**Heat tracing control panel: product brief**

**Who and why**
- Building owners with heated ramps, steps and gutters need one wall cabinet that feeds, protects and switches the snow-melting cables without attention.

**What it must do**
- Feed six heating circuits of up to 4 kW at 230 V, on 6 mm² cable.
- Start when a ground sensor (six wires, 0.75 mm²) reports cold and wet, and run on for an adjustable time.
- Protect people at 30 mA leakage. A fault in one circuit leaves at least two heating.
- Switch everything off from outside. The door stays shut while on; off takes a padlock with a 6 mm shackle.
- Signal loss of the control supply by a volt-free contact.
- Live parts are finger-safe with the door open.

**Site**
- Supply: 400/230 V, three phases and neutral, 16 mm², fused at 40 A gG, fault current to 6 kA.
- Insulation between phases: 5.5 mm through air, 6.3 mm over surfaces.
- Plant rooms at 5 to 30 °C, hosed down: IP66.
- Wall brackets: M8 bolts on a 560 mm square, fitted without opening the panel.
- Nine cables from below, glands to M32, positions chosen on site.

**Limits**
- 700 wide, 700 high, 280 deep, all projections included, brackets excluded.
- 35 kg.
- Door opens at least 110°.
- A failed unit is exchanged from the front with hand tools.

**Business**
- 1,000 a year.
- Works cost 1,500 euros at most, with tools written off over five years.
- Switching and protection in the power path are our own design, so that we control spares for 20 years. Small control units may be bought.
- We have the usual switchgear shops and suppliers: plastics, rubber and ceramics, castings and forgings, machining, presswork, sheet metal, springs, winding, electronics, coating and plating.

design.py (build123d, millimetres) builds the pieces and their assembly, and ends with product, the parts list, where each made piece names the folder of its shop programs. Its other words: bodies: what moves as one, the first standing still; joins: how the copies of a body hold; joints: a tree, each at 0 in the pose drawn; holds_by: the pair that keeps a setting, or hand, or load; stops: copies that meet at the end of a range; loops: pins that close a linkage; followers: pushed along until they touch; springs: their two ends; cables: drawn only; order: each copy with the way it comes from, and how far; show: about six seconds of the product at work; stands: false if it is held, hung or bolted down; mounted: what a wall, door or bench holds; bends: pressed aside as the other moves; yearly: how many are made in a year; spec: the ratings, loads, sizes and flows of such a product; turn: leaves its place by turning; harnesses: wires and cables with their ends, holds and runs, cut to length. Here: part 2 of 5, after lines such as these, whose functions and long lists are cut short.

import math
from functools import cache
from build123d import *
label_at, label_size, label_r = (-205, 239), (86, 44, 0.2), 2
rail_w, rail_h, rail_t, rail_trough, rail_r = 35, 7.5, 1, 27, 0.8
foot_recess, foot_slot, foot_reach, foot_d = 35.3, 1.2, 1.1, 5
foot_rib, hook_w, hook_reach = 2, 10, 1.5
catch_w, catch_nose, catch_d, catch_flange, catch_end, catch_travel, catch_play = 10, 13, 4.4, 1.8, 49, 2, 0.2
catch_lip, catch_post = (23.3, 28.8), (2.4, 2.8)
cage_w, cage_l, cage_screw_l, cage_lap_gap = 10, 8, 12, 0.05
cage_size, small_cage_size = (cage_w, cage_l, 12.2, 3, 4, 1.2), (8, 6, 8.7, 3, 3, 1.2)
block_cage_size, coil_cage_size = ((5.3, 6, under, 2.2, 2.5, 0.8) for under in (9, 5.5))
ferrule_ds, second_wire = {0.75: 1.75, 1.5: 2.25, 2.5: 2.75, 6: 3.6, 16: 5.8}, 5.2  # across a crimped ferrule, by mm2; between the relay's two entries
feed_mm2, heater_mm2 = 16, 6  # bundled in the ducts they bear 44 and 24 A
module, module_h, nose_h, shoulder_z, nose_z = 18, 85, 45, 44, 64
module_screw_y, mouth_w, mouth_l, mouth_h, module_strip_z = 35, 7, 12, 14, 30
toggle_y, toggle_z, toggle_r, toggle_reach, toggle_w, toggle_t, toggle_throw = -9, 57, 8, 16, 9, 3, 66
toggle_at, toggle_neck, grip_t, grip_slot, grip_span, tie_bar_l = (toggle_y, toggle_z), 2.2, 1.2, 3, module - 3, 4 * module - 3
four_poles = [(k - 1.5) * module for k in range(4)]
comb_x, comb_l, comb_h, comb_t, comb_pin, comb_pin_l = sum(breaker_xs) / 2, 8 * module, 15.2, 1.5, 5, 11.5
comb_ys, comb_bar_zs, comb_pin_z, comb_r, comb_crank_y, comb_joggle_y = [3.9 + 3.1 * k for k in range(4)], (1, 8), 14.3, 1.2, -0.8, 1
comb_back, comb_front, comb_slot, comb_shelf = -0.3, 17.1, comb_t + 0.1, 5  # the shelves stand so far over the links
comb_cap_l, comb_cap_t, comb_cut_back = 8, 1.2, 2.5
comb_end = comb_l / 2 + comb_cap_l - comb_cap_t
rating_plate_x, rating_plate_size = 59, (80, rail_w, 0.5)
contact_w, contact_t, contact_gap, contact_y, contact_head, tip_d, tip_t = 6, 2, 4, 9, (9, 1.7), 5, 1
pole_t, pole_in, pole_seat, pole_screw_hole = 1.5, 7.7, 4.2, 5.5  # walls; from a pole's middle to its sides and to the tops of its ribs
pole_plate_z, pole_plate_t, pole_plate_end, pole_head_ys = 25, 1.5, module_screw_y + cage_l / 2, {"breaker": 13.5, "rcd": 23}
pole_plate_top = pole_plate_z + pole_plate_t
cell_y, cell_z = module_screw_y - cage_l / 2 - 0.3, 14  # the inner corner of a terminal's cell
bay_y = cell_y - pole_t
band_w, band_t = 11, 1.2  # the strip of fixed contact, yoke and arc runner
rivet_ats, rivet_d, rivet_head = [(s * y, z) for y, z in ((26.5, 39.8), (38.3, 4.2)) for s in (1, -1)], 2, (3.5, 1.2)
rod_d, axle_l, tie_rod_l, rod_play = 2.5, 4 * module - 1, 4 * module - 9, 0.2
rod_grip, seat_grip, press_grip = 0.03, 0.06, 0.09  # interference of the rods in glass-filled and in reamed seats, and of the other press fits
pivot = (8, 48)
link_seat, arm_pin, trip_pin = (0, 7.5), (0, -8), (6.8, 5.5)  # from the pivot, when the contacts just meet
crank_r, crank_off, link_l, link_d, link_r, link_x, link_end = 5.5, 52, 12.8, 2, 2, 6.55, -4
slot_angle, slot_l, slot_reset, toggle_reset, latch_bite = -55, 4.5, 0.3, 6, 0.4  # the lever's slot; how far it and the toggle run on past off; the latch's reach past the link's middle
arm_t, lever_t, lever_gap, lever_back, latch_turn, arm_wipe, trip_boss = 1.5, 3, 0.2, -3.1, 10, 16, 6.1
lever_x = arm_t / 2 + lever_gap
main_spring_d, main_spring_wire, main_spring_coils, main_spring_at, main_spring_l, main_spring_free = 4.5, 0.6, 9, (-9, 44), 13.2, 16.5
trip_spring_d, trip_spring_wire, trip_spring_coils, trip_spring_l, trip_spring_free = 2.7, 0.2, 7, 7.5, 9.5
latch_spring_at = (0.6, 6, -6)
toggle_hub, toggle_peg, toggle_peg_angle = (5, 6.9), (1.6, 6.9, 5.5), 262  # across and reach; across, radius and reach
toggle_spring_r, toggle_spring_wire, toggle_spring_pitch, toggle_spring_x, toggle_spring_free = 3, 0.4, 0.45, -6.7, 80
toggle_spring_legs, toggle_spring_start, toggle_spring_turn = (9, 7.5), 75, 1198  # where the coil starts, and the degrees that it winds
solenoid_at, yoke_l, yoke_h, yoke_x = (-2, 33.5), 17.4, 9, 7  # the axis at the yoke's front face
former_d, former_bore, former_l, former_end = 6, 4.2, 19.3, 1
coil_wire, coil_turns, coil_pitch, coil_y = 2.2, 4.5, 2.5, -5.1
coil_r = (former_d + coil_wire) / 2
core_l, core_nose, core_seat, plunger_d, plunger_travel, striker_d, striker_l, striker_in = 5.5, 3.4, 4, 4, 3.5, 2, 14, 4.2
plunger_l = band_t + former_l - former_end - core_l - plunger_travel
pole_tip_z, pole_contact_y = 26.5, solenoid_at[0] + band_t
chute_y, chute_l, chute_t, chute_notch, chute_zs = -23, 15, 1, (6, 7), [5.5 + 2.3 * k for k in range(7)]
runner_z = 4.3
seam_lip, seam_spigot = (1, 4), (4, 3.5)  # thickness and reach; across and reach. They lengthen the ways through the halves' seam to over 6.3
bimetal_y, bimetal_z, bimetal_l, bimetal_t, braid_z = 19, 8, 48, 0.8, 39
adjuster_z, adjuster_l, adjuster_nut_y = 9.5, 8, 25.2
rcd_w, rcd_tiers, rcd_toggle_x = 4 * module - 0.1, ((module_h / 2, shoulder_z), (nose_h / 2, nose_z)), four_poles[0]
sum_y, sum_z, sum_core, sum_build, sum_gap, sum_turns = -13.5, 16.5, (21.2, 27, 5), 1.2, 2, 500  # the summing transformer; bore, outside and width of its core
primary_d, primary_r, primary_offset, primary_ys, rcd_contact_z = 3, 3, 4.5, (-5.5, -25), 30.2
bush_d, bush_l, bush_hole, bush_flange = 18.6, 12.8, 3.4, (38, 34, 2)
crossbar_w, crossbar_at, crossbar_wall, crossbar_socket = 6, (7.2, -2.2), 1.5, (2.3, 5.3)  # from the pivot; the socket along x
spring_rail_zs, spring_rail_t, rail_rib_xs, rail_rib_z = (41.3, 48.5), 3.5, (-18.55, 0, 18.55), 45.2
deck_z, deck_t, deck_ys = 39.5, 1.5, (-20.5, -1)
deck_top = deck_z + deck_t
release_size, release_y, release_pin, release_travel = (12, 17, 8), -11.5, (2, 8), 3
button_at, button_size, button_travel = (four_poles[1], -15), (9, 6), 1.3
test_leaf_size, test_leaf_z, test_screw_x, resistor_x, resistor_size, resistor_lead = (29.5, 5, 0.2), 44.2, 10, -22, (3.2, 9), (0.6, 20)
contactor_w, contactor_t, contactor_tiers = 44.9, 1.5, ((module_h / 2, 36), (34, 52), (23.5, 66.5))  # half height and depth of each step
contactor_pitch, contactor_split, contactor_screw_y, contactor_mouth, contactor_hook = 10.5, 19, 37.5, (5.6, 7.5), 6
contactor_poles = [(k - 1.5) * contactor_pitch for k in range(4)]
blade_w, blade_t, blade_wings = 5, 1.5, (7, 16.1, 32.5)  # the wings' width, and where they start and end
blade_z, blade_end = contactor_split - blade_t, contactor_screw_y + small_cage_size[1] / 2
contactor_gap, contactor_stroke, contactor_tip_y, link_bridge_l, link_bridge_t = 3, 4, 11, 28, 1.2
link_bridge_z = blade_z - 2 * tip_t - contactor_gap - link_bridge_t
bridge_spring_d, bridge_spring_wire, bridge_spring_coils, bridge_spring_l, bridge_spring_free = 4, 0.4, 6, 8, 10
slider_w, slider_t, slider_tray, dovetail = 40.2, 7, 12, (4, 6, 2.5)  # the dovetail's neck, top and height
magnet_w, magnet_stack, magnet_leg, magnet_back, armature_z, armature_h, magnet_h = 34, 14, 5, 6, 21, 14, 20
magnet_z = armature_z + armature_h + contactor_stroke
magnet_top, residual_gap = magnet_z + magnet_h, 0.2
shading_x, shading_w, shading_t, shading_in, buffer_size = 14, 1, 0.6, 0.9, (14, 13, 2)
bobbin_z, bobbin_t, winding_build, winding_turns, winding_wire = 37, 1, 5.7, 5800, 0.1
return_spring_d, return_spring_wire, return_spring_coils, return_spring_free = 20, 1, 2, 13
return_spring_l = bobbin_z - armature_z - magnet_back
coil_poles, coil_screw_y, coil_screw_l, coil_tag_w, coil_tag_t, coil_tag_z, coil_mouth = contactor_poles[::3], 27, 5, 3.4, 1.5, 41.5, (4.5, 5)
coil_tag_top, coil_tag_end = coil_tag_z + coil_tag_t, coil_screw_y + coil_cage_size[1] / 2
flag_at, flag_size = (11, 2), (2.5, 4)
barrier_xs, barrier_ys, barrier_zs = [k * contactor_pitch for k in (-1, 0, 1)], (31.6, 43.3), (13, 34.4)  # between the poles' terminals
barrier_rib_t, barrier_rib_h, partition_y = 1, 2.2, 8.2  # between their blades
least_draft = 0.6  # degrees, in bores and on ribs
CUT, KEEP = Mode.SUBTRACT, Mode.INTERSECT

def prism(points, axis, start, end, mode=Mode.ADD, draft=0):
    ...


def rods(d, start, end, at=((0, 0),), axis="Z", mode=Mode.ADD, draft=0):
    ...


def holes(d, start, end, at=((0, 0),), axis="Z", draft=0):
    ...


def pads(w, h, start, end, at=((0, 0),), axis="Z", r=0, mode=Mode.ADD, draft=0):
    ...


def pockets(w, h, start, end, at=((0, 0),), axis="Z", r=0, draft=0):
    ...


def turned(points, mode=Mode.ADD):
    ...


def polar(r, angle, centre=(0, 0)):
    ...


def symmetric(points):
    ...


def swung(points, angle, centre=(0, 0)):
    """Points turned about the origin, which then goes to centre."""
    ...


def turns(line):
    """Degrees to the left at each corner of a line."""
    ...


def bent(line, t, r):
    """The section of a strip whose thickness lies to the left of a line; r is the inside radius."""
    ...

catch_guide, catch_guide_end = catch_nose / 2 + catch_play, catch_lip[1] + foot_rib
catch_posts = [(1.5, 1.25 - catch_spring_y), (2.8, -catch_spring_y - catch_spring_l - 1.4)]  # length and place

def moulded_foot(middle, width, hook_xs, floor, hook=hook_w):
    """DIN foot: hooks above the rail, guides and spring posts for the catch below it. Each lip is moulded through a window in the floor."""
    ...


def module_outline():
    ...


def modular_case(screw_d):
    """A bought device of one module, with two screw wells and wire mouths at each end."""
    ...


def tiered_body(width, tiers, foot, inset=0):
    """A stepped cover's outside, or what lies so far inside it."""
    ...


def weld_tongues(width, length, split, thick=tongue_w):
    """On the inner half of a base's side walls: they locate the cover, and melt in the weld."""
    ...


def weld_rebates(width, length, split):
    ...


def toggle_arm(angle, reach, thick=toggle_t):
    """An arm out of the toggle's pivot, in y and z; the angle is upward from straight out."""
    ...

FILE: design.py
def toggle_seat(x=0, spare=0):
    """Room for a toggle: its arm stops on the ends of the slot. Spare degrees past off let it draw the link home to reset the latch."""
    up, down = toggle_arm(toggle_throw / 2, toggle_reach), toggle_arm(-toggle_throw / 2 - spare, toggle_reach)
    span = x - toggle_w / 2 - 0.2, x + toggle_w / 2 + 0.2
    holes(2 * toggle_r + 0.4, *span, [toggle_at], "X")
    prism([*up[:2], *down[2:]], "X", *span, CUT)


def grip_outline():
    near, far = (toggle_arm(-toggle_throw / 2, toggle_reach + d, toggle_t + 2 * grip_t) for d in (-grip_slot, grip_t))
    return [near[1], (*far[1], 1), (*far[2], 1), near[2]]


def make_control_breaker():
    with BuildPart() as part:
        modular_case(pole_screw_hole)
        toggle_seat()
        holes(3.1, -7.1, 7.1, [toggle_at], "X")
    return part.part


def make_control_toggle():
    with BuildPart() as part:
        rods(3, -7, 7, [toggle_at], "X")
        rods(2 * toggle_r, -toggle_w / 2, toggle_w / 2, [toggle_at], "X")
        prism(toggle_arm(-toggle_throw / 2, toggle_reach), "X", -toggle_w / 2, toggle_w / 2)
        prism(grip_outline(), "X", -grip_span / 2, grip_span / 2)
    return part.part


def make_alarm_relay():
    with BuildPart() as part:
        modular_case(4)
        pockets(11, 16, nose_z - 1.5, nose_z, [(0, -8)], r=1)  # flag window
        pads(8, 13, nose_z - 1.5, nose_z - 0.3, [(0, -8)], r=1)
    return part.part


def make_rating_plate():
    with BuildPart() as part:
        pads(*rating_plate_size[:2], 0, rating_plate_size[2], r=label_r)
    return part.part


# Breaker pole; its halves meet at x = 0
# The current runs from the upper terminal through bracket, bimetal, braid, contact arm, fixed contact and trip coil to the lower terminal.

def lever_angle(crank):
    """How far the contact lever stands open, with the toggle's crank at this angle."""
    y, z = (a - b for a, b in zip(polar(crank_r, crank, toggle_at), pivot))
    reach, arm = math.hypot(y, z), link_seat[1]
    return math.degrees(math.atan2(z, y) - math.acos((reach ** 2 + arm ** 2 - link_l ** 2) / (2 * reach * arm))) - 90


lever_off, lever_on = lever_angle(crank_off), lever_angle(crank_off - toggle_throw)  # at on, the crank is 13 degrees past centre
# The lever runs 8.6 degrees past first touch: 1.2 at the arm's rod, of which the pins' play takes 0.45. The contact then bears with 4 N.
crank_at = polar(crank_r, crank_off, toggle_at)
link_at, arm_at, trip_at = swung([link_seat, arm_pin, trip_pin], lever_off, pivot)
bracket_y = bimetal_y + bimetal_t
pole_contact_line = [(chute_y, 21.6), (pole_contact_y, 21.6), (pole_contact_y, 31)]
runner_line = [(bimetal_y, bimetal_z), (bimetal_y, 18), (10, 18), (runner_z - 8, runner_z), (chute_y, runner_z)]
bracket_line = [(pole_plate_end, pole_plate_top), (26, pole_plate_top), (bracket_y, 15), (bracket_y, 6)]
yoke_line = [(-band_w / 2, -yoke_l), (yoke_x, -yoke_l), (yoke_x, 0), (-band_w / 2, 0)]
pole_mouth = mouth_w + 0.4, pole_plate_top - cell_z - 0.1
pole_mouth_z = pole_plate_top - pole_mouth[1] / 2


def rod_window(pin, start, end, spare):
    """A slot for a rod that swings about the pivot between two angles, with so much to spare at the second."""
    ends = [swung([pin], angle, pivot)[0] for angle in (start, end)]
    r, (heading,), _ = rod_d / 2 + 0.6, *turns(ends)
    return [*swung([(-r, r, 1), (-r, -r, 1)], heading, ends[0]), *swung([(rod_d / 2 + spare, -r, 1), (rod_d / 2 + spare, r, 1)], heading, ends[1])]


def rod_seats(end, *spots):
    """Hexagonal: the flats give way to the pressed rod, and the wall is not stretched."""
    for at in spots:
        prism([polar((rod_d - rod_grip) / math.sqrt(3), 60 * k, at) for k in range(6)], "X", 0, end, CUT)


def pole_body(width=module / 2):
    with BuildPart() as part:
        prism(module_outline(), "X", 0, width, draft=least_draft)
    return part.part


@cache
def pole_half():
    """The right half: a cell for each terminal, and between them the bay of mechanism, solenoid and arc chute."""
    t, w, draft, edge = pole_t, module / 2, least_draft, foot_recess / 2
    end, roof, nose = module_h / 2 - t, shoulder_z - t, nose_h / 2 - t
    spring_y, spring_z = main_spring_at
    with BuildPart() as part:
        add(pole_body())
        prism(symmetric([(end, t), (end, cell_z - t, 0.5), (bay_y, cell_z - t, 1), (bay_y, roof), (nose, roof, 1), (nose, nose_z - t, 0.5)]), "X", 0, pole_in, CUT, draft)
        pockets(end - cell_y, roof - cell_z, 0, pole_in, [(s * (end + cell_y) / 2, (roof + cell_z) / 2) for s in (1, -1)], "X", r=0.5, draft=draft)
        pads(5.8, 5.8, pole_in, 0, rivet_ats, "X", r=0.6, draft=draft)
        rods(rod_d + 3, pole_in, lever_x + lever_t + lever_gap, [pivot], "X", draft=draft)
        rods(rod_d + 5, pole_in, toggle_hub[1] + lever_gap, [toggle_at], "X", draft=draft)
        over = spring_z + main_spring_d / 2 + 0.15
        shelf = [(-nose - 3, deck_z), (deck_ys[1], deck_z), (deck_ys[1], deck_top), (spring_y + 2, deck_top), (spring_y, deck_top + 0.6), (spring_y, over), (spring_y + 2, over),
                 (spring_y + 2, over + t), (spring_y - t, over + t), (spring_y - t, deck_top), (-nose - 3, deck_top)]
        prism(shelf, "X", pole_in, 0, draft=draft)  # seats the main spring, and parts it from the coil
        pads(2.5, over - deck_z, pole_in, over - spring_z, [(spring_y + 0.7, (over + deck_top) / 2)], "X", draft=draft)
        pads(t, 8, pole_in, 0, [(solenoid_at[0] - band_t - former_l - 0.1 - t / 2, solenoid_at[1] + 1)], "X", draft=draft)  # backs the coil former
        pads(end - bay_y, t, pole_in, pole_seat, [(s * (end + cell_y) / 2, z) for s in (1, -1) for z in (19, 27)], "X", draft=draft)  # the cages' guides
        pockets(cage_l + 0.3, 16, 0, cage_w / 2 + 0.15, [(s * module_screw_y, 23) for s in (1, -1)], "X")
        for y, top in ((chute_y, pole_plate_top + t), (chute_y + chute_l, 24.2)):  # combs for the arc plates and the strips
            pads(2.4, top - t / 2, pole_in, pole_seat, [(y, (top + t / 2) / 2)], "X", draft=draft)
        grip = band_w / 2 + 0.05
        pockets(chute_l + 0.1, chute_t + 0.1, 0, grip, [(chute_y + chute_l / 2, z + chute_t / 2) for z in chute_zs], "X")
        pockets(2 * chute_l, band_t + 0.1, 0, grip, [(chute_y + chute_l, z) for z in (runner_z - band_t / 2, pole_contact_line[0][1] + band_t / 2)], "X")
        pockets(2 * bay_y, pole_plate_t + 0.1, 0, grip, [(0, pole_plate_z + pole_plate_t / 2)], "X")
        pockets(2 * module_screw_y, pole_plate_t + 0.1, 0, contact_w / 2 + 0.05, [(0, pole_plate_z + pole_plate_t / 2)], "X")
        pads(5.4, 8.4, pole_in, 0, [(adjuster_nut_y, adjuster_z)], "X", r=1, draft=draft)
        pockets(2.55, 5.65, 0, pole_in, [(adjuster_nut_y, adjuster_z)], "X", draft=draft)  # nut M3
        holes(3.4, bracket_y, module_h / 2, [(0, adjuster_z)], "Y")
        pockets(10, 3, -end + 1, -module_h / 2, [(0, 10)], "Y")  # the arc chute's vent
        for s in (1, -1):
            pockets(*pole_mouth, s * (end - 0.8), s * module_h / 2, [(0, pole_mouth_z)], "Y")
        holes(pole_screw_hole, roof - 1, shoulder_z, [(0, s * module_screw_y) for s in (1, -1)])
        toggle_seat(0, toggle_reset)
        rod_seats(w, pivot, toggle_at)
        prism(rod_window(arm_pin, lever_on, lever_off, 0), "X", 0, w, CUT)  # its end is the levers' open stop
        prism(rod_window(trip_pin, lever_on, lever_off + latch_turn, 0.6), "X", 0, w, CUT)
        holes(rivet_d + 0.1, 0, w, rivet_ats, "X")
        holes(rivet_head[0] + 0.3, w, w - t, rivet_ats, "X")
        tip, lip = rail_w / 2 - hook_reach, catch_w / 2 + catch_play  # DIN foot
        prism([(edge, 0.5), (edge, -foot_slot), (tip, -foot_slot), (tip, -foot_slot - 1.2), (edge, -foot_d + 1), (edge + foot_rib, -foot_d + 1), (edge + foot_rib, 0.5)],
              "X", 0, w, draft=draft)
        pads(catch_guide_end - edge, foot_d + 0.5, catch_guide, w, [(-(catch_guide_end + edge) / 2, (0.5 - foot_d) / 2)], "X")
        pads(catch_lip[1] - catch_lip[0], foot_rib, lip, catch_guide, [(-sum(catch_lip) / 2, -catch_flange - 0.1 - foot_rib / 2)], "X")
        for length, y in catch_posts:
            pads(length, catch_post[1] + 0.5, 0, catch_post[0] / 2, [(y, (0.5 - catch_post[1]) / 2)], "X")
        pockets(catch_posts[0][0], catch_post[1] + 0.1, catch_guide, w, [(catch_posts[0][1], (0.1 - catch_post[1]) / 2)], "X")
    return part.part


def make_pole_shell():
    """A lip reaches across the seam between arc runner and rail, and a spigot round each rivet beside a terminal screw."""
    (lip_t, reach), (d, length) = seam_lip, seam_spigot
    with BuildPart() as part:
        add(pole_half())
        pads(bay_y, lip_t + 0.6, pole_in, 0, [(-bay_y / 2, pole_t + lip_t / 2)], "X", draft=least_draft)
        pads(bay_y - 0.4, lip_t, 0, -reach, [(-bay_y / 2, pole_t + 0.1 + lip_t / 2)], "X", draft=least_draft)
        rods(d, 0, -length, rivet_ats[:2], "X", draft=least_draft)
        holes(rivet_d + 0.1, 0, -length, rivet_ats[:2], "X")
    return part.part


def make_pole_cover():
    with BuildPart() as part:
        add(mirror(pole_half(), Plane.YZ, mode=Mode.PRIVATE))
        holes(seam_spigot[0] + 0.1, 0, -seam_spigot[1] - 0.2, rivet_ats[:2], "X", draft=least_draft)
    return part.part


def toggle_dovetail(grip=0):
    neck, tip = (toggle_arm(-toggle_throw / 2, toggle_reach - d, t - grip) for d, t in ((grip_slot, toggle_neck), (0, toggle_t)))
    return [neck[1], tip[1], tip[2], neck[2]]


def make_toggle():
    """A drum, cored from both sides, with the eye of the link, and a hub and a peg for its spring. Its arm ends in a dovetail."""
    cores, root = [polar(5.2, crank_off + 60 * k, toggle_at) for k in range(1, 6)], toggle_arm(-toggle_throw / 2, toggle_reach - grip_slot)
    with BuildPart() as part:
        for s in (1, -1):
            rods(2 * toggle_r, 0, s * toggle_w / 2, [toggle_at], "X", draft=least_draft)
            rods(toggle_hub[0], s * toggle_w / 2, s * toggle_hub[1], [toggle_at], "X", draft=least_draft)
            prism([*root[:2], *toggle_dovetail(), *root[2:]], "X", 0, s * toggle_w / 2, draft=0.5)
            holes(3.6, s * toggle_w / 2, s * pole_t / 2, cores, "X", draft=1)
        rods(toggle_peg[0], -toggle_w / 2, -toggle_peg[2], [polar(toggle_peg[1], toggle_peg_angle, toggle_at)], "X")
        holes(rod_d + rod_play, -toggle_w, toggle_w, [toggle_at], "X")
        holes(link_d + 0.1, -toggle_w, toggle_w, [crank_at], "X")
    return part.part


toggle_spring_l = toggle_spring_turn / 360 * toggle_spring_pitch
toggle_spring_ends = [(toggle_spring_r, -toggle_spring_legs[0], 0), (*swung([(toggle_spring_r, toggle_spring_legs[1])], toggle_spring_turn)[0], -toggle_spring_l)]


def make_toggle_spring():
    """Between roof and peg, 5 N mm at off and 10 at on. After a trip it throws the toggle to off, which draws the link back onto the latch."""
    r, d = toggle_spring_r, toggle_spring_wire
    with BuildPart() as part:
        turned([(r - d / 2, d / 2), (r + d / 2, d / 2), (r + d / 2, -toggle_spring_l - d / 2), (r - d / 2, -toggle_spring_l - d / 2)])
        for (x, y, z), angle in zip(toggle_spring_ends, (0, toggle_spring_turn)):
            leg = Vector(*polar(r, angle)) - Vector(x, y)
            with BuildSketch(Plane((x, y, z), z_dir=leg)):
                Circle(d / 2 - 0.01)
            extrude(amount=leg.length)
    return part.part


def tie_bar_section():
    return [*grip_outline(), *toggle_dovetail(press_grip)[::-1]]


def make_tie_bar():
    """A channel, pressed along the toggles' dovetails."""
    with BuildPart() as part:
        prism(tie_bar_section(), "X", -tie_bar_l / 2, tie_bar_l / 2)
    return part.part


def make_rcd_grip():
    """A cap, welded on the toggle's arm by ultrasound; z runs out along the arm."""
    mouth = toggle_reach - grip_slot
    with BuildPart() as part:
        pads(grip_span, toggle_t + 2 * grip_t, mouth, toggle_reach + grip_t, r=1, draft=1)
        fillet(part.edges().group_by(Axis.Z)[-1], 0.8)
        pockets(toggle_w - press_grip, toggle_t - press_grip, mouth, toggle_reach)
    return part.part


def bent_wire(points, d, r):
    with BuildLine() as path:
        FilletPolyline(*points, radius=r)
    with BuildSketch(Plane(points[0], z_dir=Vector(points[1]) - Vector(points[0]))) as section:
        Circle(d / 2)
    sweep(section.sketch, path.line)


link_line = [(link_end, 0, 0), (link_x, 0, 0), (link_x, link_l, 0), (link_end, link_l, 0)]


def make_toggle_link():
    with BuildPart() as part:
        bent_wire(link_line, link_d, link_r)
    return part.part


def make_axle(length=axle_l):
    with BuildPart() as part:
        rods(rod_d, -length / 2, length / 2, axis="X")
    return part.part


def make_tie_rod():
    """Joins the four contact levers, or the four latches."""
    return make_axle(tie_rod_l)


lever_lug_z = latch_spring_at[2] + trip_spring_l


def lever_plate(shoulder):
    """The link's thrust would drive it down the slot, but the latch props it up. Let go, it runs down, and the lever opens whatever the toggle does."""
    (x, y, _), seat, lug, r = latch_spring_at, link_seat[1], lever_lug_z, link_d / 2 + 0.05
    prism([(lever_back, -11, 2.9), (-lever_back, -11, 2.9), (-lever_back, lug, 0.5), (y + 1.5, lug), (y + 1.5, lug + 1.5), *shoulder, (lever_back, seat + 3.2, 2)],
          "X", lever_x, lever_x + lever_t)
    pads(3, 1.5, x - trip_spring_d / 2, lever_x, [(y, lug + 0.75)], "X")
    slot = [(u, v, r - 0.05) for u, v in ((-slot_reset - r, -r), (slot_l + r, -r), (slot_l + r, r), (-slot_reset - r, r))]
    prism(swung(slot, slot_angle, link_seat), "X", 0, pole_in, CUT)
    holes(rod_d + rod_play, 0, pole_in, axis="X")
    rod_seats(pole_in, arm_pin)


def make_contact_lever():
    with BuildPart() as part:
        lever_plate([(5.4, lever_lug_z + 1.5, 0.5), (5.1, 4.9, 1), (1, link_seat[1] + 3.2, 2)])
        pads(1.3, 1.3, lever_lug_z, lever_lug_z - 1, [latch_spring_at[:2]])
    return part.part


arm_front, paddle_zs = -2, (-13, -16.8)


def make_latch():
    """Its prop stands under the link, and its heel rests on the lever's back. The striker hits its paddle, or the bimetal pushes the boss of its rod; the paddle then kicks the contact arm."""
    (x, y, z), prop = latch_spring_at, link_seat[1] - link_d / 2
    paddle = swung([(arm_front, paddle_zs[1]), (arm_front - 1.5, paddle_zs[1]), (arm_front - 1.5, paddle_zs[0]), (arm_front, paddle_zs[0])], -latch_turn)
    lug = [(y - 1.7, z), (y + 1.5, z), (y + 1.5, z - 1.5), (y - 1.7, z - 1.5)]
    heel = [(lever_back, prop), (lever_back - 1.5, prop), (lever_back - 1.5, prop - 2.5), (lever_back, prop - 2.5)]
    with BuildPart() as part:
        prism([(-3, -3, 2.5), (1.7, -3, 1), (1.7, -10.5, 1), paddle[3], paddle[2], paddle[1], paddle[0], (4.3, -13, 2), (y + 1.5, z - 1.5), (y + 1.5, 4), (4.4, 4), (4.4, 2.3, 1),
               (1.3, 2.6, 1), (latch_bite, prop), *heel[1:3], (-3, 2, 1)], "X", -lever_x, -lever_x - lever_t)
        rods(trip_boss, -lever_x, -lever_x - lever_t, [trip_pin], "X")
        holes(link_d + 0.4, -lever_x, -pole_in, swung([polar(slot_l - 0.5, slot_angle, link_seat)], -latch_turn), "X")
        for tab in (paddle, lug, heel):
            prism(tab, "X", -lever_x, lever_t - lever_x)
        pockets(trip_spring_d + 0.5, 2, -lever_x, -pole_in, [(y, z + 1)], "X")
        pads(1.3, 1.3, z, z + 1, [(x, y)])
        holes(rod_d + rod_play, 0, -pole_in, axis="X")
        rod_seats(-pole_in, trip_pin)
    return part.part


def arm_outline():
    """The main spring pushes between the axle and the arm's own rod: it opens the lever, and presses the nose on the fixed contact."""
    y, z = main_spring_at[0] + main_spring_l - pivot[0], main_spring_at[1] - pivot[1]
    nose, tip = pole_contact_y + tip_t - pivot[0], pole_tip_z - pivot[1]
    seat = swung([(y, z + 4, 0.8), (y, z + 1.25, 0.3), (y - 1.8, z + 0.9, 0.7), (y - 1.8, z - 0.9, 0.7), (y, z - 1.25, 0.3), (y, z - 3.2, 0.8)], -lever_off)
    return [(-rod_d / 2, 1.6, 0.8), *seat, (-4, -10, 2), (arm_front, -12.3, 1), (arm_front, -17.6, 0.8), (nose, tip + 2, 1), (nose, tip - 2, 1), (-2, tip - 4, 1), (3.7, -13, 3),
            (3.7, -4.5, 2), (-rod_d / 2, -2.8, 0.8)]


def make_contact_arm():
    with BuildPart() as part:
        prism(arm_outline(), "X", -arm_t / 2, arm_t / 2)
        holes(rod_d + 0.1, -arm_t, arm_t, [arm_pin], "X")
    return part.part


def make_main_spring():
    return make_washer(main_spring_d - 2 * main_spring_wire, main_spring_d, main_spring_l)


def make_trip_spring():
    return make_washer(trip_spring_d - 2 * trip_spring_wire, trip_spring_d, trip_spring_l)


def make_band(line, w=band_w, t=band_t):
    with BuildPart() as part:
        prism(bent(line, t, t), "X", -w / 2, w / 2)
    return part.part


def make_pole_contact():
    """It carries the tip, and leads the arc over the chute."""
    return make_band(pole_contact_line)


def make_arc_runner():
    """It takes the arc over from the contact arm, and so spares the bimetal."""
    return make_band(runner_line)


def make_bimetal_bracket():
    """The upper terminal's strip; the adjusting screw bends its foot."""
    return make_band(bracket_line, contact_w, pole_plate_t)


def make_bimetal():
    """The current heats it as far as the braid. At 85 K its tip bends 1.9 toward the latch; the adjusting screw sets how much of that is idle."""
    with BuildPart() as part:
        pads(contact_w, bimetal_t, 0, bimetal_l, [(0, bimetal_t / 2)])
    return part.part


def terminal_plate_outline(device):
    w, head = contact_w / 2, bay_y - 0.1
    return symmetric([(band_w / 2, pole_head_ys[device], 1), (band_w / 2, head, 0.8), (w, head), (w, pole_plate_end, 0.8)])


def make_terminal_plate(device="breaker"):
    with BuildPart() as part:
        prism(terminal_plate_outline(device), "Z", 0, pole_plate_t)
    return part.part


def arc_plate_outline():
    (w, deep), side = chute_notch, band_w / 2
    return [(-side, chute_l, 0.5), (-side, 0, 0.5), (side, 0, 0.5), (side, chute_l, 0.5), (w / 2, chute_l, 0.5), (0, chute_l - deep, 0.6), (-w / 2, chute_l, 0.5)]


def make_arc_plate():
    with BuildPart() as part:
        prism(arc_plate_outline(), "Z", 0, chute_t)
    return part.part


def make_yoke():
    with BuildPart() as part:
        prism(bent(yoke_line, band_t, band_t / 2), "Z", -yoke_h / 2, yoke_h / 2)
        holes(core_nose + 0.1, 0, -band_t, axis="Y")
        holes(former_d + 0.1, -yoke_l, band_t - yoke_l, axis="Y")
    return part.part


coil_legs = solenoid_at[1] - pole_contact_line[0][1] - band_t, solenoid_at[1] - pole_plate_top


def make_trip_coil():
    """Its ends stand on the fixed contact and the lower terminal plate; z runs back along the solenoid's axis. It pulls from about 150 A."""
    rise = coil_turns * coil_pitch
    with BuildPart() as part:
        path = Edge.make_helix(coil_pitch, rise, coil_r)
        with BuildSketch(Plane.XZ) as section:
            with Locations((coil_r, 0)):
                Circle(coil_wire / 2)
        sweep(section.sketch, path, is_frenet=True)
        for at, leg in zip(((coil_r, 0), (-coil_r, rise)), coil_legs):
            rods(coil_wire, 0, -leg, [at], "Y")
    return part.part


former_profile = [(0, former_l), (former_d / 2 - 0.05, former_l), (former_d / 2 - 0.05, 0), (former_bore / 2, 0), (former_bore / 2, former_l - former_end), (0, former_l - former_end)]


def make_coil_former():
    with BuildPart() as part:
        turned(former_profile)
    return part.part


def make_solenoid_core():
    """Its shoulder passes the plunger's blow to the yoke."""
    with BuildPart() as part:
        rods(core_nose, 0, band_t)
        rods(former_bore + press_grip, band_t, core_l)
        holes(striker_d + 0.2, 0, core_l)
        holes(trip_spring_d + 0.2, core_l, core_l - core_seat)
    return part.part


def make_plunger():
    with BuildPart() as part:
        rods(plunger_d, 0, plunger_l)
        holes(striker_d, 0, striker_in + 0.3)
        holes(striker_d - 0.15, 0, striker_in + 1.3)
    return part.part


# RCD: the breaker's toggle, latch and contact arms; a stiff crossbar makes its four levers one
# The current runs from the upper terminal through braid, contact arm, fixed contact, primary conductor and tail to the lower terminal.

rcd_screws = [(x, s * module_screw_y) for s in (1, -1) for x in four_poles]
rcd_cell_l, rcd_roof, rcd_well_z = module_h / 2 - pole_t - cell_y, nose_z - pole_t, pole_plate_top + cage_screw_l + 3.3
rcd_cell_ys = [s * (cell_y + rcd_cell_l / 2) for s in (1, -1)]
rcd_contact_line = [(pole_contact_y, pole_tip_z - 4.5), (pole_contact_y, rcd_contact_z + band_t), (primary_ys[0] - 2, rcd_contact_z + band_t)]
sum_d, sum_w = sum_core[1] + 2 * sum_build, sum_core[2] + 2 * sum_build
resistor_z, bush_y, spring_rail_y = deck_top + resistor_size[0] / 2, sum_y + sum_w / 2, main_spring_at[0] - pole_t
crossbar_xs = four_poles[0] + crossbar_socket[0], four_poles[-1] + crossbar_socket[1]


def pole_pockets(length, ys, start, end):
    """A pocket for each of the four poles, between walls of one thickness."""
    walls = [(pole_t - rcd_w) / 2, -module, 0, module, (rcd_w - pole_t) / 2]
    for left, right in zip(walls, walls[1:]):
        pockets(right - left - pole_t, length, start, end, [((left + right) / 2, y) for y in ys], r=1, draft=least_draft)


def make_rcd_base():
    """A bay for the transformer, with the deck's posts, a wall behind the fixed contacts, four arc chambers and eight terminal cells."""
    t, top, draft, inner = pole_t, pole_plate_top, least_draft, rcd_w - 2 * pole_t
    back = pole_contact_y - band_t
    with BuildPart() as part:
        pads(rcd_w, module_h, top, 0, draft=draft)
        pockets(inner, bay_y + back - t, top, t, [(0, (back - t - bay_y) / 2)], r=1, draft=draft)
        pole_pockets(bay_y - back, [(bay_y + back) / 2], top, t)
        pole_pockets(rcd_cell_l, rcd_cell_ys, top, t)
        pads(3.6, t + 0.3, t, top, [(x + s * (cage_w / 2 + 1.8), y) for x, y in rcd_screws for s in (1, -1)], draft=draft)  # the cages' guides
        pads(inner - 1, t, top, rcd_contact_z - band_t, [(0, back - t / 2)], draft=draft)
        pads(t, bay_y - back, top, deck_z - 2.5, [(k * module, (bay_y + back - 1) / 2) for k in (-1, 0, 1)], draft=draft)
        pads(2.1, 10.5, t, deck_z, [(s * module, bush_y - 5.25) for s in (1, -1)], draft=draft)
        pockets(3, 5, deck_z, deck_z - 7, [(-module, sum_y - 1)], draft=draft)  # for the secondary's leads
        pads(3.6, 2, t, top, [(x + math.copysign(2.8, x), s * (pole_head_ys["rcd"] - 0.85)) for x in four_poles for s in (1, -1)], draft=draft)  # the terminal plates' stops
        for s in (1, -1):
            pockets(contact_w + 0.2, t + 0.2, top, pole_plate_z, [(x, s * (bay_y + t / 2)) for x in four_poles])
            pockets(pole_mouth[0], 3 * t, top, top - pole_mouth[1], [(x, s * module_h / 2) for x in four_poles], draft=draft)
        weld_tongues(rcd_w, nose_h, top)
        moulded_foot(0, inner, four_poles, t)
    return part.part


def make_rcd_cover_moulding():
    """It holds the whole mechanism: forks carry both axles and keep levers, latch and arms in their places, ribs back the spring rail, and posts stop the crossbar at off."""
    t, foot, draft = pole_t, pole_plate_top, least_draft
    beside = lever_x + lever_t + lever_gap + t / 2
    forks = [(x, pivot[0]) for x in (four_poles[1] + crossbar_socket[1] + lever_gap + t / 2, four_poles[0] + pole_in + t / 2 + 0.1, *[x - lever_x - t / 2 for x in four_poles[1:]])]
    side, latch = (t - rcd_w) / 2, rcd_toggle_x - beside + t / 2 + 0.1
    with BuildPart() as part:
        add(tiered_body(rcd_w, rcd_tiers, foot))
        add(tiered_body(rcd_w, [(cell_y, shoulder_z), rcd_tiers[1]], foot, t), mode=CUT)
        pole_pockets(rcd_cell_l, rcd_cell_ys, foot, shoulder_z - t)
        rods(pole_screw_hole + 3, shoulder_z - t, rcd_well_z, rcd_screws, draft=1)  # the screws' heads are captive under these
        holes(pole_screw_hole, shoulder_z, rcd_well_z, rcd_screws, draft=draft)
        pads(t + 0.2, rod_d + 3.5, rcd_roof, pivot[1] - 3, forks, draft=draft)
        pockets(t + 0.4, rod_d + rod_play, pivot[1] - 3, pivot[1] + rod_d / 2 + 0.1, forks, draft=draft)
        pads(latch - side, 1.2, rcd_roof, pivot[1] - 3, [((side + latch) / 2, pivot[0] + s * 2) for s in (1, -1)], draft=draft)  # keep the latch on its lever
        back, front = -nose_h / 2 + t / 2, spring_rail_y + spring_rail_t
        pads(t, front + 2 - back, rcd_roof, rail_rib_z, [(x, (front + 2 + back) / 2) for x in rail_rib_xs], draft=draft)
        pads(t, pivot[0] - front, rcd_roof, toggle_z - 7, [(rail_rib_xs[0], (pivot[0] + front) / 2)], draft=draft)  # keeps the link in its eyes
        pockets(2 * t, spring_rail_t + 0.1, rail_rib_z, spring_rail_zs[1], [(x, front - spring_rail_t / 2) for x in rail_rib_xs], draft=draft)
        pockets(2 * t, rod_d + 0.3, spring_rail_zs[1], toggle_z + rod_d / 2 + 0.1, [(x, toggle_y) for x in rail_rib_xs], draft=draft)
        (y0, z0), (y1, z1) = swung([(crossbar_at[0] + s * 2, crossbar_at[1] + crossbar_w / 2) for s in (-1, 1)], lever_off, pivot)
        for x in (-module + 2, module + 2):
            pads(t + 0.2, y1 - y0, rcd_roof, z0, [(x, (y0 + y1) / 2)], draft=draft)
            prism([(y0, z0), (y1, z1), (y1, z0)], "X", x - t, x + t, CUT)
        toggle_seat(rcd_toggle_x, toggle_reset)
        weld_rebates(rcd_w, nose_h, foot)
        pockets(button_size[0] + 0.4, button_size[1] + 0.4, rcd_roof, nose_z, [button_at], r=1.7)
        pockets(0.4, nose_h, nose_z - 0.4, nose_z, [(-module, 0)])  # seam
        pockets(5, 2, nose_z - 0.5, nose_z, [(rcd_toggle_x, y) for y in (1.5, 7.5)])
    return part.part


def make_rcd_cover():
    with BuildPart() as part:
        add(make_rcd_cover_moulding())
        for s in (1, -1):
            holes(rod_d - seat_grip, s * (rcd_w / 2 - 2), s * rcd_w / 2, [pivot, toggle_at], "X")
    return part.part


def make_rcd_lever():
    """The breaker's lever, with a socket for the crossbar; the latch's spring sits between two lips."""
    x, y, _ = latch_spring_at
    with BuildPart() as part:
        pads(*[crossbar_w + 2 * crossbar_wall] * 2, *crossbar_socket, [crossbar_at], "X", r=2.5)
        rods(6, lever_x + lever_t, crossbar_socket[1], axis="X")
        lever_plate([(6.5, 5.5, 2), (2.6, link_seat[1] + 3.2, 2)])
        pads(1.2, 2.1, x - trip_spring_d / 2, crossbar_socket[0], [(y + s * 2.1, lever_lug_z + 0.45) for s in (1, -1)], "X")
        pockets(*[crossbar_w - rod_grip] * 2, *crossbar_socket, [crossbar_at], "X")
    return part.part


def make_crossbar():
    """It takes 0.16 N m to each pole; the farthest contact arm lags by 0.15."""
    with BuildPart() as part:
        pads(crossbar_w, crossbar_w, *crossbar_xs, axis="X")
    return part.part


def make_spring_rail():
    """A pocket for each main spring, open to the back."""
    (low, high), seat, w = spring_rail_zs, main_spring_d + 0.2, 3 * module + main_spring_d + 4
    with BuildPart() as part:
        pads(w, spring_rail_t, low, high, [(0, spring_rail_y + spring_rail_t / 2)], draft=least_draft)
        pockets(seat, seat, low, main_spring_at[1] + seat / 2, [(x, main_spring_at[0] + seat / 2 - 0.03) for x in four_poles], draft=least_draft)
    return part.part


def make_rcd_deck():
    """Carries the test circuit, and the release underneath; its pads keep the main springs in their pockets."""
    t, (near, far), (_, y), draft = deck_t, deck_ys, button_at, 1
    with BuildPart() as part:
        pads(rcd_w - 2 * pole_t - 1, far - near, deck_z, deck_top, [(0, (near + far) / 2)], r=1, draft=draft)
        pads(3, t, deck_top, deck_top + 0.6, [(x, main_spring_at[0] + 1) for x in four_poles], draft=draft)
        rods(test_leaf_size[1], deck_top, test_leaf_z, [(test_screw_x, y)], draft=draft)
        holes(1.8, test_leaf_z, deck_z, [(test_screw_x, y)], draft=least_draft)
        pads(t, 3, deck_top, resistor_z - resistor_lead[0] / 2, [(resistor_x + resistor_lead[1] / 2 - 2, y)], draft=draft)  # anvil under the resistor's lead
        pads(t, resistor_size[0] + 2.4, deck_top, resistor_z, [(resistor_x + s * 2.5, y) for s in (1, -1)], draft=draft)
        holes(resistor_size[0] + 0.06, resistor_x - 4.6, resistor_x + 4.6, [(y, resistor_z)], "X")
    return part.part


def make_rcd_contact():
    """It hangs over the base's wall."""
    return make_band(rcd_contact_line)


def make_rcd_terminal_plate():
    return make_terminal_plate("rcd")


def primary_line(pole):
    """From a fixed contact straight through the transformer; the outer poles pass behind the inner ones. All keep 6 apart, and are coated with epoxy."""
    x, (near, far), inner = four_poles[pole], primary_ys, pole in (1, 2)
    eye, z = math.copysign(primary_offset, x), sum_z + (primary_offset if inner else -primary_offset)
    start = [(eye, near, rcd_contact_z)] if inner else [(x, near, rcd_contact_z), (x, near, z)]
    return [*start, (eye, near, z), (eye, far + primary_d / 2, z)]


def tail_line(pole):
    (x, _, _), *_, (eye, _, z) = primary_line(pole)
    return [(eye - primary_d / 2, 0, z), (x, 0, z), (x, 0, pole_plate_z)]


inner_tail_z = sum_z + primary_offset - primary_d / 2


def make_inner_tail():
    """Welded across a primary's end once the transformer is on, and under the lower terminal plate."""
    with BuildPart() as part:
        rods(primary_d, inner_tail_z, pole_plate_z, [(primary_offset + 0.5, 0)])
    return part.part


def make_outer_tail():
    with BuildPart() as part:
        bent_wire(tail_line(3), primary_d, primary_r)
    return part.part


def make_primary_bush():
    """Each primary has a bore of its own. The ring sits on the hub, the flange screens it from the contacts, and the grooves lengthen the way from bore to bore.
    Of steatite, as the tails are welded right at its end."""
    w, h, t = bush_flange
    with BuildPart() as part:
        pads(w, h, bush_y + t, bush_y, [(0, pole_t + h / 2)], "Y", r=2)
        rods(bush_d, bush_y, bush_y - bush_l, [(0, sum_z)], "Y")
        holes(bush_hole, bush_y + t, bush_y - bush_l, [(sx * primary_offset, sum_z + sz * primary_offset) for sx in (1, -1) for sz in (1, -1)], "Y")
        for arm in ((bush_d - 2.8, 3), (3, bush_d - 2.8)):
            pockets(*arm, bush_y + t, bush_y - bush_l, [(0, sum_z)], "Y", r=1)
    return part.part


def make_primary_l1(pole=0):
    with BuildPart() as part:
        bent_wire(primary_line(pole), primary_d, primary_r)
    return part.part


def make_primary_l2():
    return make_primary_l1(1)


def make_primary_l3():
    return make_primary_l1(2)


def make_primary_n():
    return make_primary_l1(3)


def make_sum_core():
    return make_washer(*sum_core)


def make_sum_winding():
    with BuildPart() as part:
        rods(sum_d, -sum_build, sum_w - sum_build)
        holes(sum_core[0] - 2 * sum_build, -sum_build, sum_w - sum_build)
        fillet(part.edges().filter_by(GeomType.CIRCLE), sum_build)
        add(make_sum_core(), mode=CUT)
        holes(sum_gap, sum_core[1] / 2 - 1, sum_d / 2, [(0, sum_core[2] / 2)], "Y")  # its two ends come out here
    return part.part


release_tip = solenoid_at[0] + 0.8


def make_release():
    """It amplifies the transformer's current and drives its pin at the latch. Fed from all four poles of the load side, it works on any two, and drops back once the contacts part."""
    with BuildPart() as part:
        pads(*release_size[:2], deck_z, deck_z - release_size[2], [(0, release_y)], r=1)
        holes(release_pin[0] + 0.1, release_tip - release_pin[1], release_tip, [(0, solenoid_at[1])], "Y")
    return part.part


def make_release_pin():
    with BuildPart() as part:
        rods(release_pin[0], release_tip - release_pin[1], release_tip, [(0, solenoid_at[1])], "Y")
    return part.part


def make_test_button():
    """Its fork straddles the leaf, and stops on the deck."""
    (w, h), under = button_size, rcd_roof - 1.2
    with BuildPart() as part:
        pads(w, h, rcd_roof, nose_z + 1, r=1.5, draft=1)
        pads(w + 2, h + 2.4, rcd_roof, under, r=1, draft=1)
        pads(2, h + 2.2, under, deck_top + button_travel, draft=least_draft)
        pockets(2, h - 2.4, under, nose_z - 0.5, [(s * 2.3, 0) for s in (1, -1)], r=0.5, draft=1)
        pockets(2, test_leaf_size[1] + 0.4, deck_top, test_leaf_z)  # the leaf presses it out
    return part.part


test_leaf_x = 4 - test_leaf_size[0] / 2


def make_test_leaf():
    """Pressed down, it meets the resistor's lead: 49 mA pass the transformer on one side only. Both its leads are on the load side, dead once the contacts part."""
    with BuildPart() as part:
        pads(*test_leaf_size[:2], 0, test_leaf_size[2], [(test_leaf_x, 0)], r=1)
        holes(2.4, 0, test_leaf_size[2])
    return part.part


def make_test_resistor():
    with BuildPart() as part:
        for d, length in (resistor_size, resistor_lead):
            rods(d, -length / 2, length / 2, axis="X")
    return part.part


# Contactor: the magnet draws the slider forward, and its four sprung bridges close on the blades

contactor_screws = [(x, s * contactor_screw_y) for s in (1, -1) for x in contactor_poles]
contactor_cell, contactor_roof = (small_cage_size[0] + 0.6, small_cage_size[1] + 0.6), contactor_tiers[-1][1] - contactor_t
coil_mouths, coil_cell = (coil_mouth, [(x, coil_tag_top - coil_mouth[1] / 2) for x in coil_poles]), [side + 0.6 for side in coil_cage_size[:2]]
bobbin_bore, bobbin_top = (2 * magnet_leg + 0.4, magnet_stack + 0.4), magnet_top - magnet_back
bobbin_tube = [side + 2 * bobbin_t - 0.2 for side in bobbin_bore]
bobbin_flange, bobbin_rim = [side + 2 * winding_build for side in bobbin_tube], bobbin_t - 0.15


def make_contactor_base():
    """For each pole a chamber for the bridge and, at each end, a pocket for the blade's wings and a cell for its cage. The slider runs across them.
    Barriers and ribs rise through the seam, and keep the poles over 6.3 apart along it."""
    t, top, draft, (_, near, far) = contactor_t, contactor_split, least_draft, blade_wings
    chamber = contactor_pitch - t
    with BuildPart() as part:
        pads(contactor_w, module_h, top, 0, draft=draft)
        pockets(chamber, link_bridge_l + 0.8, top, t, [(x, 0) for x in contactor_poles], r=1, draft=draft)
        pockets(slider_w + 0.7, slider_t + 0.7, top, t, draft=draft)
        pockets(chamber, far - near + 0.4, top, t, [(x, s * (far + near) / 2) for x in contactor_poles for s in (1, -1)], r=0.8, draft=draft)
        pockets(*contactor_cell, top, t, contactor_screws, r=0.4, draft=draft)
        pockets(blade_w + 0.2, 2 * contactor_screw_y, top, blade_z, [(x, 0) for x in contactor_poles])
        pockets(contactor_mouth[0], 4 * t, top, top - contactor_mouth[1], [(x, s * module_h / 2) for x in contactor_poles for s in (1, -1)], draft=draft)
        weld_tongues(contactor_w, nose_h, top, 1)
        (inner, outer), (foot, head), at = barrier_ys, barrier_zs, [(x, s) for x in barrier_xs for s in (1, -1)]
        for thick, start, end, z in ((t, inner, outer, head), (t, outer - 2, outer, foot), (barrier_rib_t, partition_y + 0.5, inner + 1, top + barrier_rib_h),
                                     (barrier_rib_t - 0.1, slider_tray / 2 + 0.3, partition_y + 1, armature_z - 0.3)):
            pads(thick, end - start, top, z, [(x, s * (start + end) / 2) for x, s in at], draft=draft)
        moulded_foot(0, contactor_w - 2 * t, contactor_poles, t, contactor_hook)
    return part.part

def make_contactor_cover():
    t, foot, draft, (_, low), (edge, high) = contactor_t, contactor_split, least_draft, *contactor_tiers[:2]
    seat = magnet_top + buffer_size[2] - 0.3  # it squeezes the buffer
    with BuildPart() as part:
        add(tiered_body(contactor_w, contactor_tiers, foot))
        add(tiered_body(contactor_w, contactor_tiers[1:], foot, t), mode=CUT)
        pockets(*contactor_cell, foot, low - t, contactor_screws, r=0.4, draft=draft)
        pockets(3 * contactor_pitch, contactor_cell[1], foot, low - t, [(0, s * contactor_screw_y) for s in (1, -1)], draft=draft)
        pockets(t + 0.2, module_h + 2, foot, low - t, [(x, 0) for x in barrier_xs], draft=draft)
        holes(4.6, low, low - t, contactor_screws)
        weld_rebates(contactor_w, nose_h, foot)
        holes(4, high, high - t, [(x, s * coil_screw_y) for x in coil_poles for s in (1, -1)])
        pads(coil_tag_w - 0.4, 1.2, high - t, coil_tag_top, [(x, coil_screw_y - coil_cell[1] / 2 - 0.6) for x in coil_poles], draft=draft)  # these hold the coil tags down
        pockets(*coil_mouth, edge - 2 * t, edge, coil_mouths[1], "Y")
        pads(t, magnet_stack + t, contactor_roof, seat, [(s * 4.5, 0) for s in (1, -1)], draft=draft)
        pads(t, 8, contactor_roof, magnet_top + 0.3, [(s * (buffer_size[0] + t) / 2, 0) for s in (1, -1)], draft=draft)
        pads(buffer_size[0], t, contactor_roof, bobbin_top + 1, [(0, s * (magnet_stack + t + 0.1) / 2) for s in (1, -1)], draft=draft)  # these hold the core
        pads(3.8, t, contactor_roof, bobbin_top + 1, [(s * (magnet_w / 2 + 1.95), -magnet_stack / 4) for s in (1, -1)], draft=draft)
        pockets(flag_size[0] + 0.8, flag_size[1] + 0.8, contactor_roof, contactor_roof + t, [flag_at])
    return part.part


def make_arc_partition():
    """Shuts the chambers, holds the blades down, and carries the bobbin and two coil terminals."""
    t, foot, draft, (w, h) = contactor_t, contactor_split, least_draft, coil_cell
    near, far, tops = partition_y, contactor_tiers[1][0] - t - 0.2, [(x, coil_screw_y) for x in coil_poles]
    with BuildPart() as part:
        pads(contactor_w - 2 * t - 0.4, far - near, foot, foot + t, [(0, (far + near) / 2)], draft=draft)
        pads(barrier_rib_t + 2.4, far - near - 1, foot + t, foot + barrier_rib_h + 1.3, [(x, (far + near) / 2) for x in barrier_xs], draft=draft)
        pads(10, 1.8, foot + t, bobbin_z, [(0, bobbin_flange[1] / 2 - 1.2)], draft=draft)
        pads(w + 2.8, h + 2.8, foot + t, coil_tag_top, tops, r=1.5, draft=draft)
        pockets(w, h, coil_tag_top, foot + t, tops, r=0.5, draft=draft)
        pockets(coil_tag_w + 0.1, h, coil_tag_top, coil_tag_z, [(x, y - h / 2) for x, y in tops])
        pockets(coil_mouth[0], h, coil_tag_top, coil_tag_top - coil_mouth[1], [(x, y + h / 2) for x, y in tops], draft=draft)
        pockets(barrier_rib_t + 0.1, module_h, foot, foot + barrier_rib_h + 0.1, [(x, 0) for x in barrier_xs], draft=draft)
        pockets(t + 0.2, 4, foot + 5, foot, [(x, barrier_ys[0] + 1.9) for x in barrier_xs], draft=draft)
    return part.part


def blade_outline():
    w, (wings, near, far) = blade_w / 2, blade_wings
    return symmetric([(w, contactor_tip_y - tip_d / 2 - 0.3, 0.8), (w, near, 0.4), (wings / 2, near, 0.5), (wings / 2, far, 0.5), (w, far, 0.4), (w, blade_end, 0.8)])


def make_contactor_blade():
    with BuildPart() as part:
        prism(blade_outline(), "Z", 0, blade_t)
    return part.part


def make_contactor_bridge():
    with BuildPart() as part:
        pads(blade_w, link_bridge_l, 0, link_bridge_t, r=1)
    return part.part


def make_contactor_cage():
    return make_terminal_cage(small_cage_size)


def make_bridge_spring():
    return make_washer(bridge_spring_d - 2 * bridge_spring_wire, bridge_spring_d, bridge_spring_l)


def make_return_spring():
    return make_washer(return_spring_d - 2 * return_spring_wire, return_spring_d, return_spring_l)


def dovetail_outline(grip=0):
    neck, top, h = dovetail
    return symmetric([((neck + grip) / 2, armature_z - 1), ((neck + grip) / 2, armature_z), ((top + grip) / 2, armature_z + h, 0.4)])


def make_contactor_slider():
    """A window for each bridge and its spring, a tray and dovetail for the armature, and a finger that shows its place in the cover."""
    t, w, draft, seat, lintel = contactor_t, slider_w / 2, least_draft, link_bridge_z - bridge_spring_l, link_bridge_z + link_bridge_t
    near, far, crank = flag_at[0] - flag_size[0] / 2, flag_at[0] + flag_size[0] / 2, contactor_roof - contactor_stroke - 0.2
    with BuildPart() as part:
        for s in (1, -1):
            pads(slider_w, armature_z - t, 0, s * slider_t / 2, [(0, (armature_z + t) / 2)], "Y", draft=draft)
            pads(magnet_w, t, 0, s * slider_tray / 2, [(0, armature_z - t / 2)], "Y", draft=draft)
            pockets(blade_w + 0.5, lintel - seat + 0.07, s * slider_t / 2, 0, [(x, (lintel + seat) / 2) for x in contactor_poles], "Y", draft=draft)
            pockets(2, lintel - seat, s * slider_t / 2, s * t / 2, [(k * contactor_pitch, (lintel + seat) / 2) for k in (-1, 0, 1)], "Y", r=0.5, draft=draft)
            pockets(contactor_pitch - 2.5, armature_z - lintel - 2 * t - 0.2, s * slider_t / 2, s * t / 2, [(0.9 * x, (armature_z + lintel) / 2) for x in contactor_poles],
                    "Y", r=0.5, draft=draft)
        rods(bridge_spring_d - 2 * bridge_spring_wire - 0.4, seat - 0.5, seat + 0.8, [(x, 0) for x in contactor_poles])
        prism(dovetail_outline(press_grip), "Y", -3, 3)
        prism([(w - t, armature_z - 1), (w, armature_z - 1), (w, crank, 1), (far, crank), (far, crank + t), (near, crank + t), (near, crank - 1.3), (w - t, crank - 1.3, 0.3)],
              "Y", 0, flag_size[1], draft=draft)
    return part.part


def e_outline(back, face):
    """An E of this height: a middle leg and two of half its width."""
    w, root = magnet_w / 2, back + math.copysign(magnet_back, face - back)
    return symmetric([(w, back, 1), (w, face), (w - magnet_leg, face), (w - magnet_leg, root), (magnet_leg, root), (magnet_leg, face)])


def make_armature():
    with BuildPart() as part:
        prism(e_outline(armature_z, armature_z + armature_h), "Y", -magnet_stack / 2, magnet_stack / 2)
        prism(dovetail_outline(), "Y", -magnet_stack / 2, magnet_stack / 2, CUT)
    return part.part


def make_magnet_core():
    """Its middle leg is short by a residual gap, so that the armature drops when the coil is off."""
    with BuildPart() as part:
        prism(e_outline(magnet_top, magnet_z), "Y", -magnet_stack / 2, magnet_stack / 2)
        pockets(2 * magnet_leg, 2 * residual_gap, -magnet_stack / 2, magnet_stack / 2, [(0, magnet_z)], "Y")
        pockets(shading_w + 0.1, 2 * shading_in, -magnet_stack / 2, magnet_stack / 2, [(s * (shading_x - shading_w / 2 - 0.05), magnet_z) for s in (1, -1)], "Y")
    return part.part


shading_eye = (magnet_w / 2 - shading_x - 0.06, magnet_stack - 0.06)
shading_size = [side + 2 * shading_w for side in shading_eye]


def make_shading_ring():
    """Its current lags, and holds the armature while the coil's passes through zero."""
    with BuildPart() as part:
        pads(*shading_size, 0, shading_t, r=0.5)
        pockets(*shading_eye, 0, shading_t)
    return part.part


def make_bobbin():
    w, h = bobbin_flange
    with BuildPart() as part:
        for s in (1, -1):
            pads(bobbin_tube[1], bobbin_top - bobbin_z - bobbin_t, 0, s * bobbin_tube[0] / 2, [(0, (bobbin_z + bobbin_top) / 2)], "X", draft=least_draft)
        corners = part.edges().filter_by(Axis.Z).group_by(Axis.X)
        fillet(corners[0] + corners[-1], 1)
        for z, up in ((bobbin_z, 1), (bobbin_top, -1)):  # the flanges thin toward their rims
            prism([(0, z + up * bobbin_t), (w / 2, z + up * bobbin_rim), (w / 2, z), (-w / 2, z), (-w / 2, z + up * bobbin_rim)], "Y", -h / 2, h / 2)
        pads(w, h, bobbin_z, bobbin_top, r=3, mode=KEEP)
        for z in (bobbin_z, bobbin_top):
            pockets(*bobbin_bore, z, (bobbin_z + bobbin_top) / 2, draft=least_draft)
    return part.part


def make_contactor_coil():
    """230 V, 940 ohm: 200 mA pull with 5 N across the open gap, and 20 mA hold."""
    with BuildPart() as part:
        pads(*bobbin_flange, bobbin_z + bobbin_t, bobbin_top - bobbin_t, r=winding_build + 1)
        pockets(*bobbin_tube, bobbin_z, bobbin_top, r=1)
    return part.part


def coil_tag_outline():
    """About its screw; the tail reaches the coil."""
    w, end, tail, knee = coil_tag_w / 2, coil_tag_end - coil_screw_y, 2.5, -coil_cell[1] / 2 - 2
    x, y = 4 - coil_poles[1], bobbin_flange[1] / 2 - coil_screw_y
    return [(w, knee - tail, 1.5), (w, end, 0.8), (-w, end, 0.8), (-w, knee, 0.8), (x - tail / 2, knee, 2), (x - tail / 2, y, 0.3),
            (x + tail / 2, y, 0.3), (x + tail / 2, knee - tail, 0.8)]


def make_coil_tag():
    with BuildPart() as part:
        prism(coil_tag_outline(), "Z", -coil_tag_t / 2, coil_tag_t / 2)
    return part.part


def make_coil_cage():
    return make_terminal_cage(coil_cage_size)


def make_core_buffer():
    with BuildPart() as part:
        pads(*buffer_size[:2], 0, buffer_size[2], r=1)
    return part.part


# Comb busbar; y = 0 is the top of the breakers

def comb_pins(pole):
    return [four_poles[pole] + s * 2 * module for s in (-1, 1)]


def comb_section():
    """An extruded profile with a shelf for each link; the pins pass down behind its front wall. Clearance 6.3, creepage 6.5 at least."""
    (deep, edge), foot, front = comb_bar_zs, comb_cap_t, comb_front - comb_cap_t
    tip = edge + comb_shelf
    slots = [p for y in comb_ys for p in ((y - comb_slot / 2, tip), (y - comb_slot / 2, deep - 0.1), (y + comb_slot / 2, deep - 0.1), (y + comb_slot / 2, tip))]
    return [(foot, comb_back, 0.5), (foot, tip), *slots[:-1], (slots[-1][0], front), (foot, front), (foot, comb_front, 0.5), (comb_h, comb_front, 0.5), (comb_h, comb_back, 0.5)]


def comb_pin_lines(pole):
    """In the first breaker the pin is joggled past the ferrule's collar, and clamped against its tube. In the second it is alone, and cranked up to the strip."""
    top, front, tube = comb_ys[pole] + comb_t / 2, comb_pin_z + comb_t, pole_plate_z - ferrule_ds[feed_mm2]
    root = [(top, comb_bar_zs[0]), (top, front)]
    return ([*root, (comb_joggle_y, front), (comb_joggle_y + front - tube, tube), (-comb_pin_l, tube)],
            [*root, (comb_crank_y, front), (comb_crank_y, pole_plate_z), (-comb_pin_l, pole_plate_z)])


def make_comb_link_l1(pole=0):
    """Joins like poles of the two breakers: comb pins 5 x 1.5."""
    (back, edge), y = comb_bar_zs, comb_ys[pole]
    with BuildPart() as part:
        pads(2 * (comb_end - comb_cut_back), edge - back, y - comb_t / 2, y + comb_t / 2, [(0, (edge + back) / 2)], "Y", r=1)
        for x, line in zip(comb_pins(pole), comb_pin_lines(pole)):
            prism(bent(line, comb_t, comb_r), "X", x - comb_pin / 2, x + comb_pin / 2)
    return part.part


def make_comb_link_l2():
    return make_comb_link_l1(1)


def make_comb_link_l3():
    return make_comb_link_l1(2)
